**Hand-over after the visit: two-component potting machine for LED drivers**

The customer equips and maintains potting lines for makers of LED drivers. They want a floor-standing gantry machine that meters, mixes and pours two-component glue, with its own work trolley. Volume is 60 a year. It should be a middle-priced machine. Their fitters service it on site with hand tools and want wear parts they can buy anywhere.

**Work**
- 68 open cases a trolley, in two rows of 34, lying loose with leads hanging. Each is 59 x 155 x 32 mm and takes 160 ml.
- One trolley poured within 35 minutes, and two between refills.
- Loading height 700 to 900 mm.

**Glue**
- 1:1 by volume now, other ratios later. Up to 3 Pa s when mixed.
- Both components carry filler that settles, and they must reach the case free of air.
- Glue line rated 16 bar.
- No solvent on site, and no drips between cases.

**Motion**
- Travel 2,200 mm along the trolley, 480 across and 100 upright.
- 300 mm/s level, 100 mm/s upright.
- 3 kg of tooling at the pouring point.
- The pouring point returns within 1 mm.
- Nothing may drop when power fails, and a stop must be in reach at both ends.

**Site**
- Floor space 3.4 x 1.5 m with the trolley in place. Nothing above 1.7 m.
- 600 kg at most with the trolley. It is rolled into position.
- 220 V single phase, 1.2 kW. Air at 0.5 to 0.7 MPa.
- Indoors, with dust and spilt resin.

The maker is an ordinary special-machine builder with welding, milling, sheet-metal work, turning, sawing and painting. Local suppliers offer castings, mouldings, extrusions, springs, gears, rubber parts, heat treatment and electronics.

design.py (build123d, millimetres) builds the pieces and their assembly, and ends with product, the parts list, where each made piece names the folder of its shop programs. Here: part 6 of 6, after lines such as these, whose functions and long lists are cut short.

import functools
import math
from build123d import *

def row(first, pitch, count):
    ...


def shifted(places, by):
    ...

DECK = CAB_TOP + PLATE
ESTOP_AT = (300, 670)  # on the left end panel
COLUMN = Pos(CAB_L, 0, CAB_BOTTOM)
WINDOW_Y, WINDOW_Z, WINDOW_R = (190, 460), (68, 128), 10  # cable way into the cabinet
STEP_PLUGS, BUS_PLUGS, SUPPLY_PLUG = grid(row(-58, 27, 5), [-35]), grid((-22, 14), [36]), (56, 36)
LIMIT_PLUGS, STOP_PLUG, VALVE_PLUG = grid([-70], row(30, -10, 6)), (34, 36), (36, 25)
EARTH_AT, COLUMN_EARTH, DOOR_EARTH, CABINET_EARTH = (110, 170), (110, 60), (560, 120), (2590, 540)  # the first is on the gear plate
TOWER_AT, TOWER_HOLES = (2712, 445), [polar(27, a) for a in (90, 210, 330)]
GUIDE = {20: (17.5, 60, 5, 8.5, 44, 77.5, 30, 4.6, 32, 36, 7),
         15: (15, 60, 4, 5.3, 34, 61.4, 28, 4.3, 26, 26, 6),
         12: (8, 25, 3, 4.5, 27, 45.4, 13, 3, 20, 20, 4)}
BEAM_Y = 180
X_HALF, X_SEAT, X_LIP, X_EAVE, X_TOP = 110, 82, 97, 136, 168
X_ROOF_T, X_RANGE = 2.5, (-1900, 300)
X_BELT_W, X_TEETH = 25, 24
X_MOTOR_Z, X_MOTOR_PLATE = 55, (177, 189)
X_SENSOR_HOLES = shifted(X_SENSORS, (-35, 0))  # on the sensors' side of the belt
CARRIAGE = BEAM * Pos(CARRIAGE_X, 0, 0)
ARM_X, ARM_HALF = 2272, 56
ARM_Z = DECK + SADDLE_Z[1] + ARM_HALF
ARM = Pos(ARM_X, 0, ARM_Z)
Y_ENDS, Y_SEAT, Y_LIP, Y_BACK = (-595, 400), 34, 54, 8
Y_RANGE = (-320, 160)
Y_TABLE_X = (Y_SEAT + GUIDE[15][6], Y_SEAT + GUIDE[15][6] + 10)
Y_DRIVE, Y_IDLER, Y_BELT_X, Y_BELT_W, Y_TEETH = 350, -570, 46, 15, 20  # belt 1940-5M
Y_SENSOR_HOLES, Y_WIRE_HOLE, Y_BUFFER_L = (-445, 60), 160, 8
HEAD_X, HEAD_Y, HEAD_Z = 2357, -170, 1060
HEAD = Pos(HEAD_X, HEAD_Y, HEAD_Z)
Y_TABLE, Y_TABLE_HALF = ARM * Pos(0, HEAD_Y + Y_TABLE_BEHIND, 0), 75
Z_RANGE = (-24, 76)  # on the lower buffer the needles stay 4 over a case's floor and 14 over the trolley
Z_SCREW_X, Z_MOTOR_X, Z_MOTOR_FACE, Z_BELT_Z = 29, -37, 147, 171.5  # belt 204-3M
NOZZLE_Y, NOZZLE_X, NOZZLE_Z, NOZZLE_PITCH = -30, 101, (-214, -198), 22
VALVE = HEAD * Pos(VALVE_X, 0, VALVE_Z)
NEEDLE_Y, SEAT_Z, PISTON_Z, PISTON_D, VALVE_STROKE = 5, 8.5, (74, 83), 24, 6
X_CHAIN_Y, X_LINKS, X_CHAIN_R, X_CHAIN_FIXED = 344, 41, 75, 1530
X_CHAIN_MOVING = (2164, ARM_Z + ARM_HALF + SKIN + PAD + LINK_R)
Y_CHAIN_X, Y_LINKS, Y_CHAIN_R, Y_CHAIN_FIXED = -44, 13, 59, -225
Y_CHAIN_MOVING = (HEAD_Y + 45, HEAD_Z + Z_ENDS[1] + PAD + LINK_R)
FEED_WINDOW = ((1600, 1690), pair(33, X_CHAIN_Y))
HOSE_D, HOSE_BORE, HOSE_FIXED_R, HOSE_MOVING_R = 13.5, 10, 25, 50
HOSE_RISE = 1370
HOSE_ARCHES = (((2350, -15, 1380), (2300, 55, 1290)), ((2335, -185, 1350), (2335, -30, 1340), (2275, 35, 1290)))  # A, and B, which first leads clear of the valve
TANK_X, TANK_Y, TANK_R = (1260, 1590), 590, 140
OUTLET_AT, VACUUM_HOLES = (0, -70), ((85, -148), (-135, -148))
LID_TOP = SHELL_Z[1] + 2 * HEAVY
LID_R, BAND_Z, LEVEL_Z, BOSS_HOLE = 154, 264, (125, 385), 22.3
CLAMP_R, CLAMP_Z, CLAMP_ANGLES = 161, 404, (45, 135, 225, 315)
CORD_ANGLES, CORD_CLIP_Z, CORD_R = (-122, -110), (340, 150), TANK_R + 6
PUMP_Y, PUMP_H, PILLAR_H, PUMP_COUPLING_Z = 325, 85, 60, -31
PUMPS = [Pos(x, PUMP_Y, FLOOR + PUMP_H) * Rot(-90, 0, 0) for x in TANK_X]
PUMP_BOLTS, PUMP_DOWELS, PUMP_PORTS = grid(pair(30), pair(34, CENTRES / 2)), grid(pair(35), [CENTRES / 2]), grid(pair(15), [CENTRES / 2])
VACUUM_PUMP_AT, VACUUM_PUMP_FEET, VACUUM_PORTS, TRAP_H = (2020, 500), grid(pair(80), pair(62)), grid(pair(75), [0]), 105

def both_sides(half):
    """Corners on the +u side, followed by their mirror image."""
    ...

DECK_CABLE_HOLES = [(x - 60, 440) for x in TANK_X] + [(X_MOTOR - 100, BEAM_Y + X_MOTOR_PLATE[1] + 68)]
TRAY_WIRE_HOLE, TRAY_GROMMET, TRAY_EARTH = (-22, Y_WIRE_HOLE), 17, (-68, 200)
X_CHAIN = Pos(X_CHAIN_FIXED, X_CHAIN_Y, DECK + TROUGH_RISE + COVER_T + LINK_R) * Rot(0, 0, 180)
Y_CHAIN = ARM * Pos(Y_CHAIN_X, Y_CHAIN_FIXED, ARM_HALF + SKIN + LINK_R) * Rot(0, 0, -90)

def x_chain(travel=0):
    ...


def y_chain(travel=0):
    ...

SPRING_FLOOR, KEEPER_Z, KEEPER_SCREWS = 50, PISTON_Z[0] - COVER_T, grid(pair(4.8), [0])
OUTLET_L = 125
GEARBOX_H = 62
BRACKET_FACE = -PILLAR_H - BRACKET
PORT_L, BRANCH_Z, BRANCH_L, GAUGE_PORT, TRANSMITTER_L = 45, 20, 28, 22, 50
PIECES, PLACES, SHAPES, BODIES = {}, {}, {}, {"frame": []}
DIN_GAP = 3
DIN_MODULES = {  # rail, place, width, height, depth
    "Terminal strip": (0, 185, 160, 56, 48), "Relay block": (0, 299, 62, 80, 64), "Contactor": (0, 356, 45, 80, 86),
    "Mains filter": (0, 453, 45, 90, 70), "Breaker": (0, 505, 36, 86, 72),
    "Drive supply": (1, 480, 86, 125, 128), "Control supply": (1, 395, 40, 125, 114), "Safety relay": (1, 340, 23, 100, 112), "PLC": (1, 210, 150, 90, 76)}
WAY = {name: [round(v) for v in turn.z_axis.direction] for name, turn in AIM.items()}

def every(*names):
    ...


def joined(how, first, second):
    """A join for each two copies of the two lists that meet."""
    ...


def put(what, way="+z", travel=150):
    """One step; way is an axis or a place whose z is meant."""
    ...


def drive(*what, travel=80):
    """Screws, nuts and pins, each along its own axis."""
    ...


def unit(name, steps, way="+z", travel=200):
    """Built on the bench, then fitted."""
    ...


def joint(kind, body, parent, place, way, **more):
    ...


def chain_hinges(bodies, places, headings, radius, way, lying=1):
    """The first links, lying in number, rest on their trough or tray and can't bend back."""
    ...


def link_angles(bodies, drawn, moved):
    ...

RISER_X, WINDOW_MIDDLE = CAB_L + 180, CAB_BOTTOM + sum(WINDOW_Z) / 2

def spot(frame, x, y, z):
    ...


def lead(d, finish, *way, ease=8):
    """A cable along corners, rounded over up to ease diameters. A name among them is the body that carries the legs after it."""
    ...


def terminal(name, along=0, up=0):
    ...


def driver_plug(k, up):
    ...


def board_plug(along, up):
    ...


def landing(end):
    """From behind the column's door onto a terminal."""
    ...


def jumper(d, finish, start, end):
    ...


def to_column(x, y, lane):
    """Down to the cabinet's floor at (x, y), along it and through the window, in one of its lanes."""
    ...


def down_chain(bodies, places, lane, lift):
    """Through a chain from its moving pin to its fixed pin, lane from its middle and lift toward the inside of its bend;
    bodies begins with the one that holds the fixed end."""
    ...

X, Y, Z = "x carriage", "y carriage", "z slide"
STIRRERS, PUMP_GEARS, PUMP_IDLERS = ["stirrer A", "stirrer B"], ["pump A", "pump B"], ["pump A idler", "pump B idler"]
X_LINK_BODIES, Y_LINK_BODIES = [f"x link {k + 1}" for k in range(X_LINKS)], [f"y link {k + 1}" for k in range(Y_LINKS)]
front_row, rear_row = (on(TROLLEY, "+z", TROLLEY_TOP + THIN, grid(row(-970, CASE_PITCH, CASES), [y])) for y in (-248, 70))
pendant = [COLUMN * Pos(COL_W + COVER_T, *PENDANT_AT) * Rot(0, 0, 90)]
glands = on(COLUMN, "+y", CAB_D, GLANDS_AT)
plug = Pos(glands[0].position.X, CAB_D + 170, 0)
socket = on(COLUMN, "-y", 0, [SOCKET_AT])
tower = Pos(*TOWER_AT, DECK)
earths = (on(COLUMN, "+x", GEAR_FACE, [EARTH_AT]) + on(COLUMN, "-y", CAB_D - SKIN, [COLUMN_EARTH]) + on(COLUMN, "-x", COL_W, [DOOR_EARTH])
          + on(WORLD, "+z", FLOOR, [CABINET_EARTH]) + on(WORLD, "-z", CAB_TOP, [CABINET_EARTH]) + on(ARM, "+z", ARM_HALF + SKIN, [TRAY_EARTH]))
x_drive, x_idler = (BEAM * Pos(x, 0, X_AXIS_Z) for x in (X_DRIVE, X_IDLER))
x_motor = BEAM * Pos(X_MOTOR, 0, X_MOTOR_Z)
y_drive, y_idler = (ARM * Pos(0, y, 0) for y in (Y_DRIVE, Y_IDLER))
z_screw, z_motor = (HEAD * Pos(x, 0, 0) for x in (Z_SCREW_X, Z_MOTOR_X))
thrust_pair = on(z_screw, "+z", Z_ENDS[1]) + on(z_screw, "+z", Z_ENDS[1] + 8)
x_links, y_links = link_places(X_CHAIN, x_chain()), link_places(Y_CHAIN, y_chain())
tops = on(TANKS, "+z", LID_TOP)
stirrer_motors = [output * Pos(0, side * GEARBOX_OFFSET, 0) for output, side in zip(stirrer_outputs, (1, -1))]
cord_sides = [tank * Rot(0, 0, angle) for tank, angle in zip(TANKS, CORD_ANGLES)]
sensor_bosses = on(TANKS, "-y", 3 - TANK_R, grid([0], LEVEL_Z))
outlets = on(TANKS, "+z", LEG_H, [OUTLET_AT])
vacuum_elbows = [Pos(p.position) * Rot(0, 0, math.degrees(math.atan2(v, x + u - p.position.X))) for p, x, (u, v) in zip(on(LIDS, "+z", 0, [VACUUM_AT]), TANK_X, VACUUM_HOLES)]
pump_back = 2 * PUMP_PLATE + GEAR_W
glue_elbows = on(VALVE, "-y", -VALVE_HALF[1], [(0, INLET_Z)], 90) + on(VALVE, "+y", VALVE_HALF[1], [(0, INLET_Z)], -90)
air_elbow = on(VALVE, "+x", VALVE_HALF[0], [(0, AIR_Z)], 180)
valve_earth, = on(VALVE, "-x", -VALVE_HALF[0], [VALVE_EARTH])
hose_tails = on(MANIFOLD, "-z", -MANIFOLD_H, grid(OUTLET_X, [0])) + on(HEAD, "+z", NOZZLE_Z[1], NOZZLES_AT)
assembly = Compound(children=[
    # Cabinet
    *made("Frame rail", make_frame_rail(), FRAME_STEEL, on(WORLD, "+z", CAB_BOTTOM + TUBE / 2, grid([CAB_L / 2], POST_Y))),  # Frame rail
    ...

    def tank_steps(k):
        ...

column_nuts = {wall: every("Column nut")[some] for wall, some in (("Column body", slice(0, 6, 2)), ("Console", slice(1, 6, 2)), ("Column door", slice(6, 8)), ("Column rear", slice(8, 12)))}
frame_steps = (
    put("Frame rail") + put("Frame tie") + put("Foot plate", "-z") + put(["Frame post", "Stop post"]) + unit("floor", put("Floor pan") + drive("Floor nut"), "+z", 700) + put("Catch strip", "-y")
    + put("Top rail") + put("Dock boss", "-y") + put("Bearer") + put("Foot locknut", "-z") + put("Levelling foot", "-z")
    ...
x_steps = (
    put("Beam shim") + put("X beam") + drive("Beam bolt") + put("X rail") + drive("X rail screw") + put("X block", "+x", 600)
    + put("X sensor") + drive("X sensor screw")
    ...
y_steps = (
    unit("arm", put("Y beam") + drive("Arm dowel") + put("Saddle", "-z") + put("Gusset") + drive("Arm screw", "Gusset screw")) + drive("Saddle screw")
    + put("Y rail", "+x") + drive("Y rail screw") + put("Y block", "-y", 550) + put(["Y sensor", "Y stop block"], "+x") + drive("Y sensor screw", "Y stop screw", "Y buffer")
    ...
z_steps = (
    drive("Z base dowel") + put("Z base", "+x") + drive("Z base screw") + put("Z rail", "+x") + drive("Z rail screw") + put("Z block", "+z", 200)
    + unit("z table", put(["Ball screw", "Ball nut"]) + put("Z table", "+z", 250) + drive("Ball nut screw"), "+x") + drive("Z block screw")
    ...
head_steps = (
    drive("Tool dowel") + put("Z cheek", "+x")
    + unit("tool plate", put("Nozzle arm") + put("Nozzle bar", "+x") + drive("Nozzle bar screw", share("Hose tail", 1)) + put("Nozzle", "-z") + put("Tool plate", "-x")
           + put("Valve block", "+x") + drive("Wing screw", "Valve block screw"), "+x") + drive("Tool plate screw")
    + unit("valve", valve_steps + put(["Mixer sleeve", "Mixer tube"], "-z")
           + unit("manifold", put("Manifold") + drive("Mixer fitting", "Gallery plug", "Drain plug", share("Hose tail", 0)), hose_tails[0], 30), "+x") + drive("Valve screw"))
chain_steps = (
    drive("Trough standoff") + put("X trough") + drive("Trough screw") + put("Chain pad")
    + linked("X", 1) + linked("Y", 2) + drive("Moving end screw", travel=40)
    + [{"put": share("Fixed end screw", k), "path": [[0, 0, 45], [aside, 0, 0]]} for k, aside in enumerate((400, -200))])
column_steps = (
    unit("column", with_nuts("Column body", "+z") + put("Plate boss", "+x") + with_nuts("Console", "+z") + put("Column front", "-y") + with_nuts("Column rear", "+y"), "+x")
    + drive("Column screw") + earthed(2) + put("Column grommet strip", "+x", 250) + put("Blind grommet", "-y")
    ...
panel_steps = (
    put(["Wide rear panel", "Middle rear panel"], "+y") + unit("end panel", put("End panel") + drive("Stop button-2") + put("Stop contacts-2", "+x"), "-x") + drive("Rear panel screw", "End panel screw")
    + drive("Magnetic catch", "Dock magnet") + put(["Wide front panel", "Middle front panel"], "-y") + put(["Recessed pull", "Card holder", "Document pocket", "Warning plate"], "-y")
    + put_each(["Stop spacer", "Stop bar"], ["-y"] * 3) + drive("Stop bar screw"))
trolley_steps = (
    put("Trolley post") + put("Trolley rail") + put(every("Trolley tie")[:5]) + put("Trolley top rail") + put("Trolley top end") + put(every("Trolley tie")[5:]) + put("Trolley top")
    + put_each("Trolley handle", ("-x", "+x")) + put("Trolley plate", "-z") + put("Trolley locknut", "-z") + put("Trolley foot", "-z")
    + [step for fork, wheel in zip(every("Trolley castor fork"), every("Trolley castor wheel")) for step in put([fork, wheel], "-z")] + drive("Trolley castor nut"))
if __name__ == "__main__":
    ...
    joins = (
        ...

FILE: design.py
        # MIG seams on frame, column and trolley, TIG seams on the tanks.
        # Set screws and all screws on the carriages get medium threadlocker; pipe threads and plugs get PTFE sealant.
        joined("weld", ["Frame tie", "Frame post", "Stop post", "Bearer", "Foot plate", "Dock boss"], ["Frame rail", "Top rail"]) + joined("weld", "Floor pan", "Frame tie")
        + joined("weld", "Catch strip", ["Frame post", "Stop post"])
        + joined("weld", ["Column front", "Column rear"], ["Column body", "Console"]) + joined("weld", ["Console", "Plate boss"], "Column body")
        + joined("weld", ["Trolley rail", "Trolley tie", "Trolley top rail", "Trolley plate"], "Trolley post") + joined("weld", ["Trolley tie", "Trolley plate"], "Trolley rail")
        + joined("weld", ["Trolley tie", "Trolley top end", "Trolley top"], "Trolley top rail") + joined("weld", "Trolley handle", "Trolley top end")
        + joined("weld", ["Tank leg", "Tank outlet", "Tank shell"], "Tank base") + joined("weld", ["Tank band", "Tank flange", "Sensor boss", "Clevis"], "Tank shell")
        + joined("weld", "Paddle", "Stirrer shaft") + joined("weld", "Lid pillar", "Tank lid") + joined("weld", ["Clevis pin", "Clevis rib"], "Clevis") + joined("weld", "Clevis rib", "Tank flange")
        + joined("press", "X bearing outer", "Bearing block") + joined("press", "X bearing inner", "X shaft") + joined("press", "X idler bearing outer", "X idler")
        + joined("press", "Y idler bearing outer", "Y idler") + joined("press", "Z foot bearing outer", "Z foot plate")
        + joined("press", ["Stirrer bearing outer", "Stirrer seal"], "Seal housing") + joined("glue", "Cord clip", "Tank shell")
        + joined("press", "Cheek dowel", "X table") + joined("press", "Arm dowel", "Y beam") + joined("press", "Z base dowel", "Y table") + joined("press", "Tool dowel", "Z table")
        + joined("press", ["Y bearing outer", "Bridge dowel"], "Y beam") + joined("press", "Y bearing inner", "Y shaft") + joined("press", "Y end bearing outer", "Y bridge")
        + joined("press", ["X drive key", "X reduction key"], "X shaft") + joined("press", "Y key", "Y shaft") + joined("press", "Stirrer key", "Stirrer shaft") + joined("press", "Pump key", "Pump drive gear")
        + joined("press", ["Pump sleeve", "Pump seal", "Pump dowel"], "Pump front plate") + joined("press", "Pump sleeve", "Pump cover")
        + joined("press", ["Valve seat", "Valve dowel"], "Valve body") + joined("press", "Valve seat", "Valve nose") + joined("clamp", "Mixer fitting", "Mixer tube")
        + joined("press", ["Deck nut", "Shelf nut"], "Deck") + joined("press", "Floor nut", "Floor pan") + joined("press", ["Device nut", "Standoff nut"], "Gear plate")
        + joined("press", "Tray nut", "Y tray") + joined("press", "Chain arm nut", "Chain arm") + joined("crimp", ["Post rivet nut", "Stop rivet nut"], ["Frame post", "Stop post"])
        + [[nut, f"{wall}-1", "press"] for wall, nuts in column_nuts.items() for nut in nuts]
        + joined("magnet", ["Wide front panel", "Middle front panel"], "Magnetic catch") + joined("snap", "Recessed pull", ["Wide front panel", "Middle front panel"])
        + joined("glue", ["Card holder", "Document pocket"], "Wide front panel") + joined("glue", "Warning plate", "X beam")
        + joined("snap", list(DIN_MODULES), "DIN rail") + joined("clamp", "Rail end clamp", "DIN rail") + joined("snap", "Touch screen", "Console")
        + joined("rests", "Pendant case", "Cradle") + joined("rests", "Work case", "Trolley top"))

    def down_x_chain(lane, lift=0):
        """From the arm's tray through the X chain to the window in the deck."""
        y, z = X_CHAIN_Y - lane, X_CHAIN_MOVING[1] - lift
        return X, (ARM_X - lane, y, z), *down_chain(["frame"] + X_LINK_BODIES, x_links, lane, lift), (FEED_X + lift, y, X_CHAIN.position.Z + lift)

    def down_y_chain(lane, lift):
        """From behind the head through the Y chain onto the tray."""
        x, z = ARM_X + Y_CHAIN_X - lane, Y_CHAIN.position.Z + lift
        return Y, (x, Y_CHAIN_MOVING[0] + 95, Y_CHAIN_MOVING[1] - lift), *down_chain([X] + Y_LINK_BODIES, y_links, -lane, lift), (x, 0, z)

    def down_both_chains(lane, lift=0):
        return *down_y_chain(lane, lift), (ARM_X - lane, 220, X_CHAIN_MOVING[1] - lift), *down_x_chain(lane, lift)

    def from_chain(lane, window_lane, lift=0):
        return (FEED_X + lift, X_CHAIN_Y - lane, 660), *to_column(FEED_X + 100 + lift, X_CHAIN_Y - lane, window_lane)

    def tank_lines(k):
        x, hole, pump, elbow = TANK_X[k], DECK_CABLE_HOLES[k], PUMPS[k], glue_elbows[1 - k]
        inlet, outlet = (spot(pump, *port, pump_back + PORT_L) for port in PUMP_PORTS)
        drain, tip, lane = spot(outlets[k], 0, 0, -144 - OUTLET_L), spot(elbow, 24, 0, 14), GLUE_LANES[k]
        vacuum, down, port = spot(vacuum_elbows[k], 34, 0, 84), shifted(VACUUM_HOLES, (x, TANK_Y))[k], spot(PLACES["Liquid trap"][1 - k], 0, 0, TRAP_H)
        box, levels = spot(stirrer_motors[k], 0, -50, GEARBOX_H + 10), [spot(boss, 0, -11, 15) for boss in sensor_bosses[2 * k:2 * k + 2]]
        return [
            lead(18, "#d9d6c8 plastic", drain, (inlet[0], drain[1], inlet[2]), inlet),
            lead(10, "#d4d4d2 plastic", *[spot(pump, u, v, pump_back + BRANCH_Z) for u, v in both_sides(shifted([(BRANCH_L, 0), (70, 0), (70, -90)], PUMP_PORTS[1]))]),  # by-pass
            lead(HOSE_D, ("#3c3c40 rubber", "#d4d4d2 plastic")[k], Z, tip, (*tip[:2], HOSE_RISE), Y, *HOSE_ARCHES[k], *down_both_chains(lane),
                 (FEED_X, X_CHAIN_Y - lane, 660), (outlet[0], outlet[1] + 50, 400), (outlet[0], outlet[1] + 50, outlet[2]), outlet, ease=10),
            lead(22, "#e2dfd0 plastic", vacuum, (*down, vacuum[2]), (*down, 600 + 50 * k), (port[0] - 200, down[1], 600 + 50 * k), (*port[:2], 600 + 50 * k), port, ease=4),
            lead(6, CORD, box, (x, box[1] - 20, box[2]), spot(cord_sides[k], LID_R + 8, 0, LID_TOP + 20), spot(cord_sides[k], LID_R + 8, 0, CLAMP_Z),
                 *[spot(cord_sides[k], CORD_R, 0, z + past) for z, past in zip(CORD_CLIP_Z, (30, -30))], (hole[0], hole[1] - 3, DECK + 45),
                 *to_column(hole[0], hole[1] - 3, 1 + 4 * k), *landing(terminal("Relay block", 15 * k - 22)), ease=4),
            lead(4, CORD, *[spot(PLACES["Pressure transmitter"][k], u, v, TRANSMITTER_L - 7) for u, v in ((20, 0), (40, 0), (85, 45))],
                 *to_column(x + 100, PUMP_Y + 135, 19 + k), *landing(plc_input(4 + k))),
            *[lead(4, CORD, at, (x, hole[1], at[2] - 25 - 130 * j), (hole[0] + 5 - 10 * j, hole[1] + 3, DECK + 45),
                   *to_column(hole[0] + 5 - 10 * j, hole[1] + 3, 2 + 4 * k + j), *landing(plc_input(2 * k + j))) for j, at in enumerate(levels)],
            lead(7, CORD, spot(pump, 0, -49, BRACKET_FACE - 133), spot(pump, 0, -90, BRACKET_FACE - 133), spot(pump, -80, -90, BRACKET_FACE - 100),
                 *to_column(x - 80, PUMP_Y + BRACKET_FACE - 100, 4 + 4 * k), *landing(driver_plug(3 + k, -45)))]

    def sensor_leads(k):
        x_end, y_end, z_end = (spot(PLACES[f"{axis} sensor"][k], 0, *at) for axis, at in zip("XYZ", ((-15, 5), (-15, 5), (-11, 10))))
        hole, side = shifted(X_SENSOR_HOLES, (0, BEAM_Y))[k], 4 * k - 2
        y_way = [(Y_SEAT + 4, Y_SENSOR_HOLES[k], 0), (Y_BACK + 10, Y_SENSOR_HOLES[k], 0), (Y_BACK + 10, Y_WIRE_HOLE + side, side),
                 (TRAY_WIRE_HOLE[0], Y_WIRE_HOLE + side, side), (TRAY_WIRE_HOLE[0], Y_WIRE_HOLE + side, X_CHAIN_MOVING[1] - ARM_Z - 10)]
        y_lift, z_lift, z_side = THIN_LIFTS[3 + k], THIN_LIFTS[1 + k], z_end[1] + 32 - side
        return [
            lead(3, CORD, x_end, (*hole, x_end[2] + 5), *to_column(*hole, 9 * k), *landing(board_plug(*LIMIT_PLUGS[k])), ease=4),
            lead(3, CORD, X, y_end, *[spot(ARM, *p) for p in y_way], *down_x_chain(THIN_LANE, y_lift),
                 *from_chain(THIN_LANE, 11 - k, y_lift), *landing(board_plug(*LIMIT_PLUGS[2 + k])), ease=4),
            lead(3, CORD, Y, z_end, (z_end[0], z_side, z_end[2]), (z_end[0], z_side, 1205), (HEAD_X - 70, -10 + side, 1205),
                 *down_both_chains(THIN_LANE, z_lift), *from_chain(THIN_LANE, 13 - k, z_lift), *landing(board_plug(*LIMIT_PLUGS[4 + k])))]

    def plc_input(k):
        return terminal("PLC", 9 * k - 67, -14)

    def under_console(contacts, depth, end):
        return lead(4, CORD, spot(contacts, 0, 0, -depth), spot(contacts, 0, 0, -depth - 20), (RISER_X, contacts.position.Y, 740), *landing(end))

    def gland_way(k, outside, inside):
        return spot(glands[k], 0, 0, outside), spot(glands[k], 0, 0, -inside)

    CORD, LIVE, EARTH, DIRECT, SIGNAL, AIR = "black rubber", "brown plastic", "#9bbf1e plastic", "red plastic", "grey plastic", "black plastic"
    earth_terminals = [terminal("Terminal strip", y) for y in row(-40, 12, 7)]
    Y_MOTOR_LANE, GLUE_LANES, AIR_LANE, Z_MOTOR_LANE, THIN_LANE, THIN_LIFTS = -23.5, (-12.5, 2), 12.5, 19, 25, row(-8, 4, 5)  # across the chains; thin leads lie one over another
    FEED_X, y_plug, x_plug = sum(FEED_WINDOW[0]) / 2, spot(PLACES["Y motor"][0], 0, 52.5, -106), spot(PLACES["X motor"][0], 0, 49, -68)
    z_plug, air_tip = spot(PLACES["Z motor"][0], 0, 34.5, -64), spot(air_elbow[0], 14, 0, 22)
    regulator, solenoid, switch, end_stop = (PLACES[name][-1] for name in ("Air regulator", "Solenoid valve", "Isolator", "Stop contacts"))
    second = DIN_MODULES["Contactor"][2] + DIN_GAP
    #   Earth goes to the terminal strip, and from there to studs on gear plate, column, door, frame, deck and arm, and on to the valve; the mains motors and their tanks have it by their cables.
    #   220 V through two contactors in series: the drive supply, and by the relay block both stirrers (0.5 and 0.7 A) and the vacuum pump (1.2 A).
    #   48 V 10 A from the drive supply: five drivers of 7.2 A peak, for X, Y and both pumps (4.2 A) and Z (2 A), each by a cable of 4 x 0.75 mm2.
    #   24 V 5 A from the control supply, behind the mains filter: PLC, motion board, safety relay, touch screen, fan and sensors.
    # The motion board reads the six limit sensors, gives each driver step and direction, works the valve's solenoid, and talks to pendant and PLC.
    # The PLC reads four level sensors, both pressures and the start button; its outputs work the tower and the relay block,
    # whose fourth relay frees the Z brake by two more cores of the Z motor's cable.
    # Both stop buttons lie in series at the safety relay. It cuts the 5 V of all step lines, so that the motors stall on their holding torque at once,
    # cuts the 24 V of solenoid and brake, and drops both contactors; the reset button works only while both their mirror contacts are shut.
    cables = [
        *tank_lines(0), *tank_lines(1), *sensor_leads(0), *sensor_leads(1),
        # Mixed glue, manifold to needles
        *[lead(6, "#dcdcdc plastic", Z, spot(a, 0, 0, 12), spot(a, 0, 0, 30), spot(b, 0, 0, 30), spot(b, 0, 0, 12)) for a, b in zip(hose_tails[:4], hose_tails[4:])],
        # Air: regulator to solenoid, solenoid to valve
        lead(6, AIR, *[spot(regulator, x, 30, 0) for x in (-20, -60)], *[spot(solenoid, x, -11, 12) for x in (-60, -18)]),
        lead(6, AIR, Z, air_tip, (*air_tip[:2], air_tip[2] + 30), (2440, -115, 1385), Y, (2335, -60, 1358), (2240, -35, 1265), *down_both_chains(AIR_LANE), *from_chain(AIR_LANE, 15)[:-1],
             (glands[1].position.X, WINDOW_Y[0] + 147, WINDOW_MIDDLE), gland_way(1, 55, 0)[0], spot(solenoid, 0, 33, -18), spot(solenoid, 0, 0, -18), ease=4),
        # Axis motors
        lead(7, CORD, x_plug, (*DECK_CABLE_HOLES[2], x_plug[2]), *to_column(*DECK_CABLE_HOLES[2], 23), *landing(driver_plug(0, -45))),
        lead(7, CORD, X, y_plug, (*y_plug[:2], X_CHAIN_MOVING[1]), (ARM_X - Y_MOTOR_LANE, y_plug[1] + 18, X_CHAIN_MOVING[1]), *down_x_chain(Y_MOTOR_LANE),
             *from_chain(Y_MOTOR_LANE, 16), *landing(driver_plug(1, -45))),
        lead(6, CORD, Y, z_plug, (ARM_X - 35, *z_plug[1:]), (ARM_X - 55, Y_CHAIN_MOVING[0] + 95, z_plug[2] + 10), *down_both_chains(Z_MOTOR_LANE),
             *from_chain(Z_MOTOR_LANE, 14), *landing(driver_plug(2, -45))),
        # Vacuum pump, tower, fan, solenoid
        lead(7, CORD, *[spot(PLACES["Vacuum pump"][0], x, 0, 66) for x in (110, 150)], *to_column(VACUUM_PUMP_AT[0] + 190, VACUUM_PUMP_AT[1], 25), *landing(terminal("Relay block", 8))),
        lead(6, CORD, spot(tower, 0, 0, 30), (*TOWER_AT, WINDOW_MIDDLE), (RISER_X, TOWER_AT[1], WINDOW_MIDDLE), *landing(terminal("PLC", 60, 14))),
        lead(3, CORD, *[spot(PLACES["Fan"][0], 58, 40, z) for z in (25, 45)], *landing(terminal("Terminal strip", -60))),
        lead(4, CORD, spot(solenoid, 0, 0, 60), spot(solenoid, 0, 30, 60), *gland_way(2, 52, 50), *landing(board_plug(*VALVE_PLUG))),
        # Pendant, buttons, screen
        lead(5, CORD, spot(pendant[0], 0, -19, 0), spot(pendant[0], 0, -19, -270), spot(COLUMN, 230, -60, 330), spot(socket[0], 0, 0, 60), spot(socket[0], 0, 0, 32), ease=14),
        lead(4, SIGNAL, spot(socket[0], 0, 0, -14), spot(socket[0], 0, 0, -60), *landing(board_plug(*BUS_PLUGS[0]))),
        *[under_console(contacts, 46, end) for contacts, end in zip(PLACES["Button contacts"], (plc_input(10), terminal("Safety relay", -6, 7)))],
        under_console(PLACES["Stop contacts"][0], 46, terminal("Safety relay", -5, 15)), under_console(PLACES["Touch screen"][0], 32, terminal("PLC", 30, 14)),
        lead(4, CORD, spot(end_stop, 0, 0, -46), spot(end_stop, 0, 0, -90), *to_column(90, ESTOP_AT[0], 17), *landing(terminal("Safety relay", 5, 15))),
        # Mains and earth
        lead(9, CORD, spot(plug, 0, 0, 11), spot(plug, 0, -80, 11), *gland_way(0, 70, 100), spot(switch, 0, 6, -90), spot(switch, 0, 6, -46), ease=5),
        lead(4, EARTH, *gland_way(0, -8, 40), *landing(earth_terminals[5])),
        *[lead(4, EARTH, spot(earths[k], 4, 0, 1.3), spot(earths[k], 4, 0, 45), *landing(earth_terminals[k])) for k in (0, 1, 2)],
        *[lead(4, EARTH, spot(earths[k], -4, 0, 1.3), spot(earths[k], -60, 0, 40), *to_column(CABINET_EARTH[0] - 90, CABINET_EARTH[1] - 15 * k, 23 + k), *landing(earth_terminals[k])) for k in (3, 4)],
        lead(4, EARTH, X, spot(earths[5], 0, 4, 1.3), spot(earths[5], 0, 30, 8), (ARM_X - THIN_LANE, 270, X_CHAIN_MOVING[1] - THIN_LIFTS[0]), *down_x_chain(THIN_LANE, THIN_LIFTS[0]),
             *from_chain(THIN_LANE, 18, THIN_LIFTS[0]), *landing(earth_terminals[6])),
        lead(4, CORD, Z, spot(valve_earth, 4, 0, 0.5), spot(valve_earth, 8, 0, 60), Y, (HEAD_X - 60, -70, 1300), *down_y_chain(THIN_LANE, THIN_LIFTS[0]),
             spot(earths[5], 0, -40, 8), spot(earths[5], 0, -4, 1.3)),
        lead(6, LIVE, spot(switch, 0, -6, -46), spot(switch, 0, -6, -110), *landing(terminal("Breaker", 0, 12))),
        jumper(6, LIVE, terminal("Breaker", 0, -12), terminal("Mains filter", 0, -12)), jumper(6, LIVE, terminal("Breaker", -8), terminal("Contactor", -10, 12)),
        jumper(6, LIVE, terminal("Mains filter", 10, 12), terminal("Control supply", 0, -15)), jumper(6, LIVE, terminal("Contactor", 10, 12), terminal("Contactor", second - 10, 12)),
        jumper(6, LIVE, terminal("Contactor", second + 10, 12), terminal("Drive supply", 0, -15)), jumper(6, LIVE, terminal("Contactor", second + 10, -12), terminal("Relay block", 22, -12)),
        # 48 V, 24 V and signals on the gear plate
        *[jumper(5, DIRECT, terminal("Drive supply", 12 * k - 24, 15), driver_plug(k, -20)) for k in range(5)],
        *[jumper(4, SIGNAL, board_plug(*STEP_PLUGS[k]), driver_plug(k, 32)) for k in range(5)],
        *[jumper(4, DIRECT, terminal("Control supply", 8 * k - 12, 15), end)
          for k, end in enumerate((terminal("PLC", -60, 14), terminal("Safety relay"), terminal("Terminal strip", 60), board_plug(*SUPPLY_PLUG)))],
        *[jumper(4, SIGNAL, terminal("Safety relay", 8 * k - 4, -15), terminal("Contactor", k * second - 10, -12)) for k in (0, 1)],
        jumper(4, SIGNAL, terminal("Safety relay", 6, 7), board_plug(*STOP_PLUG)), jumper(4, SIGNAL, terminal("PLC", 15, 14), terminal("Relay block", 0, 14)),
        jumper(4, DIRECT, terminal("Safety relay", 6, -7), terminal("PLC", -45, 14)), jumper(4, DIRECT, terminal("Safety relay", -6, -7), terminal("Relay block", 11, 14)),
        jumper(4, SIGNAL, terminal("PLC", 0, 14), board_plug(*BUS_PLUGS[1])), jumper(3, DIRECT, terminal("Relay block", 22, 14), driver_plug(2, -45)),
    ]

    def potting(*moves):
        """The stirrers run all the time, the pumps while the valve is open."""
        steps, start, stirred, pumped = [], (0, 0, 0), 0, 0
        for *end, pouring, seconds in moves:
            count = math.ceil(12 * seconds)
            for k in range(1, count + 1):
                x, y, z = (a + (b - a) * k / count for a, b in zip(start, end))
                stirred, pumped = stirred + 300 * seconds / count, pumped + 160 * pouring * seconds / count
                move = {X: x, Y: y, Z: z, "valve piston": VALVE_STROKE * pouring, **dict.fromkeys(STIRRERS, stirred), **dict.fromkeys(PUMP_GEARS, pumped),
                        **link_angles(X_LINK_BODIES, x_chain(), x_chain(x)), **link_angles(Y_LINK_BODIES, y_chain(), y_chain(y))}
                steps.append({"move": move, "seconds": seconds / count, "steady": True})
            start = end
        return steps

    first_case = front_row[0].position.X - HEAD_X - NOZZLE_X
    product = {
        "name": "Gantry glue dispensing machine",
        "yearly": 60,
        "pieces": PIECES,
        "bodies": BODIES,
        "joins": joins,
        "joints": [
            joint("slide", X, "frame", CARRIAGE * Pos(0, 0, X_SEAT + GUIDE[20][0] / 2), "+x", range=X_RANGE),
            joint("slide", Y, X, Y_TABLE * Pos(Y_TABLE_X[0], 0, 0), "+y", range=Y_RANGE),
            joint("slide", Z, Y, z_screw, "+z", range=Z_RANGE),
            joint("slide", "valve piston", Z, VALVE * Pos(0, 0, PISTON_Z[0]), "-z", range=[0, VALVE_STROKE]),
            joint("hinge", "x shaft", "frame", x_drive, "+y"),
            joint("hinge", "x rotor", "frame", x_motor * Pos(0, X_MOTOR_PLATE[1], 0), "+y"),
            joint("hinge", "x idler", "frame", x_idler, "+y"),
            joint("hinge", "y rotor", X, y_drive, "+x"),
            joint("hinge", "y idler", X, y_idler * Pos(Y_BELT_X, 0, 0), "+x"),
            joint("hinge", "z screw", Y, thrust_pair[0], "+z"),
            joint("hinge", "z rotor", Y, z_motor * Pos(0, 0, Z_MOTOR_FACE), "+z"),
            *[joint("hinge", body, "frame", top, "+z") for body, top in zip(STIRRERS, tops)],
            *[joint("hinge", body, "frame", gear, "+y") for body, gear in zip(PUMP_GEARS + PUMP_IDLERS, PLACES["Pump drive gear"] + PLACES["Pump idler gear"])],
            *chain_hinges(["frame"] + X_LINK_BODIES, x_links, x_chain(), X_CHAIN_R, "+y"),
            *chain_hinges([X] + Y_LINK_BODIES, y_links, y_chain(), Y_CHAIN_R, "-x", 7),  # so many lie on the tray with the head at the front
        ],
        "loops": [{"between": [X_LINK_BODIES[-1], X], "at": list(x_links[-1].position), "axis": WAY["+y"]},
                  {"between": [Y_LINK_BODIES[-1], Y], "at": list(y_links[-1].position), "axis": WAY["-x"]}],
        "stops": [{"joint": "valve piston", "at": 0, "between": ["Valve piston-1", "Lift screw-1"]},
                  {"joint": "valve piston", "at": VALVE_STROKE, "between": ["Valve piston-1", "Valve cylinder-1"]}],
        "couples": [
            {"follows": "x shaft", "drive": X, "ratio": 360 / (X_TEETH * 5), "between": ["X drive pulley-1", "X belt clamp-1"], "belt": "X belt-1"},
            {"follows": "x idler", "drive": "x shaft", "between": ["X idler-1", "X drive pulley-1"], "belt": "X belt-1"},
            {"follows": "x rotor", "drive": "x shaft", "ratio": 60 / 20, "between": ["X motor pulley-1", "X large pulley-1"], "belt": "Reduction belt-1"},
            {"follows": "y rotor", "drive": Y, "ratio": -360 / (Y_TEETH * 5), "between": ["Y pulley-1", "Y belt jaw-1"], "belt": "Y belt-1"},
            {"follows": "y idler", "drive": "y rotor", "between": ["Y idler-1", "Y pulley-1"], "belt": "Y belt-1"},
            {"follows": "z screw", "drive": Z, "ratio": -36, "between": ["Ball screw-1", "Ball nut-1"], "unit": True},
            {"follows": "z rotor", "drive": "z screw", "between": ["Z pulley-2", "Z pulley-1"], "belt": "Z belt-1"},
            *[{"follows": PUMP_IDLERS[k], "drive": PUMP_GEARS[k], "ratio": -1, "between": [f"Pump idler gear-{k + 1}", f"Pump drive gear-{k + 1}"]} for k in (0, 1)],
        ],
        "springs": [{"copy": "Valve spring-1", "from": [Z, spot(VALVE, 0, 0, SPRING_FLOOR)], "to": ["valve piston", spot(VALVE, 0, 0, KEEPER_Z)]}],
        # Steppers: peak is the holding torque through the gearing at 90%, rated about half of it. Valve: air at 5 and 7 bar.
        "drives": [
            {"joint": X, "by": ["X motor-1", "X rotor-1"], "rated": 350, "peak": 630, "speed": 300},
            {"joint": Y, "by": ["Y motor-1", "Y rotor-1"], "rated": 260, "peak": 480, "speed": 300},
            {"joint": Z, "by": ["Z motor-1", "Z rotor-1"], "rated": 340, "peak": 670, "speed": 100, "brake": True},
            {"joint": "valve piston", "by": ["Valve cylinder-1", "Valve piston-1"], "rated": 225, "peak": 315, "speed": 60},
            {"joint": STIRRERS[0], "by": ["Stirrer motor A-1", "Stirrer output A-1"], "rated": 8, "peak": 10, "speed": 300},
            {"joint": STIRRERS[1], "by": ["Stirrer motor B-1", "Stirrer output B-1"], "rated": 12, "peak": 15, "speed": 300},
            *[{"joint": PUMP_GEARS[k], "by": [f"Pump motor-{k + 1}", f"Pump motor output-{k + 1}"], "rated": 10, "peak": 20, "speed": 480} for k in (0, 1)],
        ],
        "tools": [{"on": "Nozzle bar-1", "at": list((HEAD * Pos(NOZZLE_X, NOZZLE_Y, NOZZLE_Z[0] - 24)).position), "payload_kg": 3}],
        "cables": cables,
        "order": (frame_steps + x_steps + put(["Tower base", "Green lens", "Amber lens", "Red lens", "Tower cap"]) + drive("Tower cap screw", "Tower screw") + y_steps + z_steps + head_steps + chain_steps
                  + put("Tank shelf") + drive("Shelf screw") + tank_steps(0) + tank_steps(1) + drive("Leg screw") + column_steps + panel_steps
                  + unit("trolley", trolley_steps, "-y", 600) + put(["Work case", "Work input lead", "Work hanging lead", "Work lying lead"], "+z", 5)),
        "show": potting((0, 75, 0, True, 0.7), (-170, 40, 55, False, 0.6), (first_case + 170, -315, 55, False, 4.7),
                        (first_case, -315, 0, False, 0.6), (first_case, -245, 0, True, 0.7)),
        # The trolley is a vehicle of its own, wheeled up and set down on its feet
        "beside": every(*(name for name in PIECES if name.startswith(("Trolley", "Work")))),
        "spec": {"grams": 520000, "volts": 220, "watts": 1200,
                 "flows": [{"of": "glue", "bar": 16, "in": spot(elbow, 22, 0, 14), "out": spot(hose_tails[0], 0, 0, 10), "open": {"valve piston": VALVE_STROKE}, "shut": {"valve piston": 0}, "bore": 1}
                           for elbow in glue_elbows]},
    }
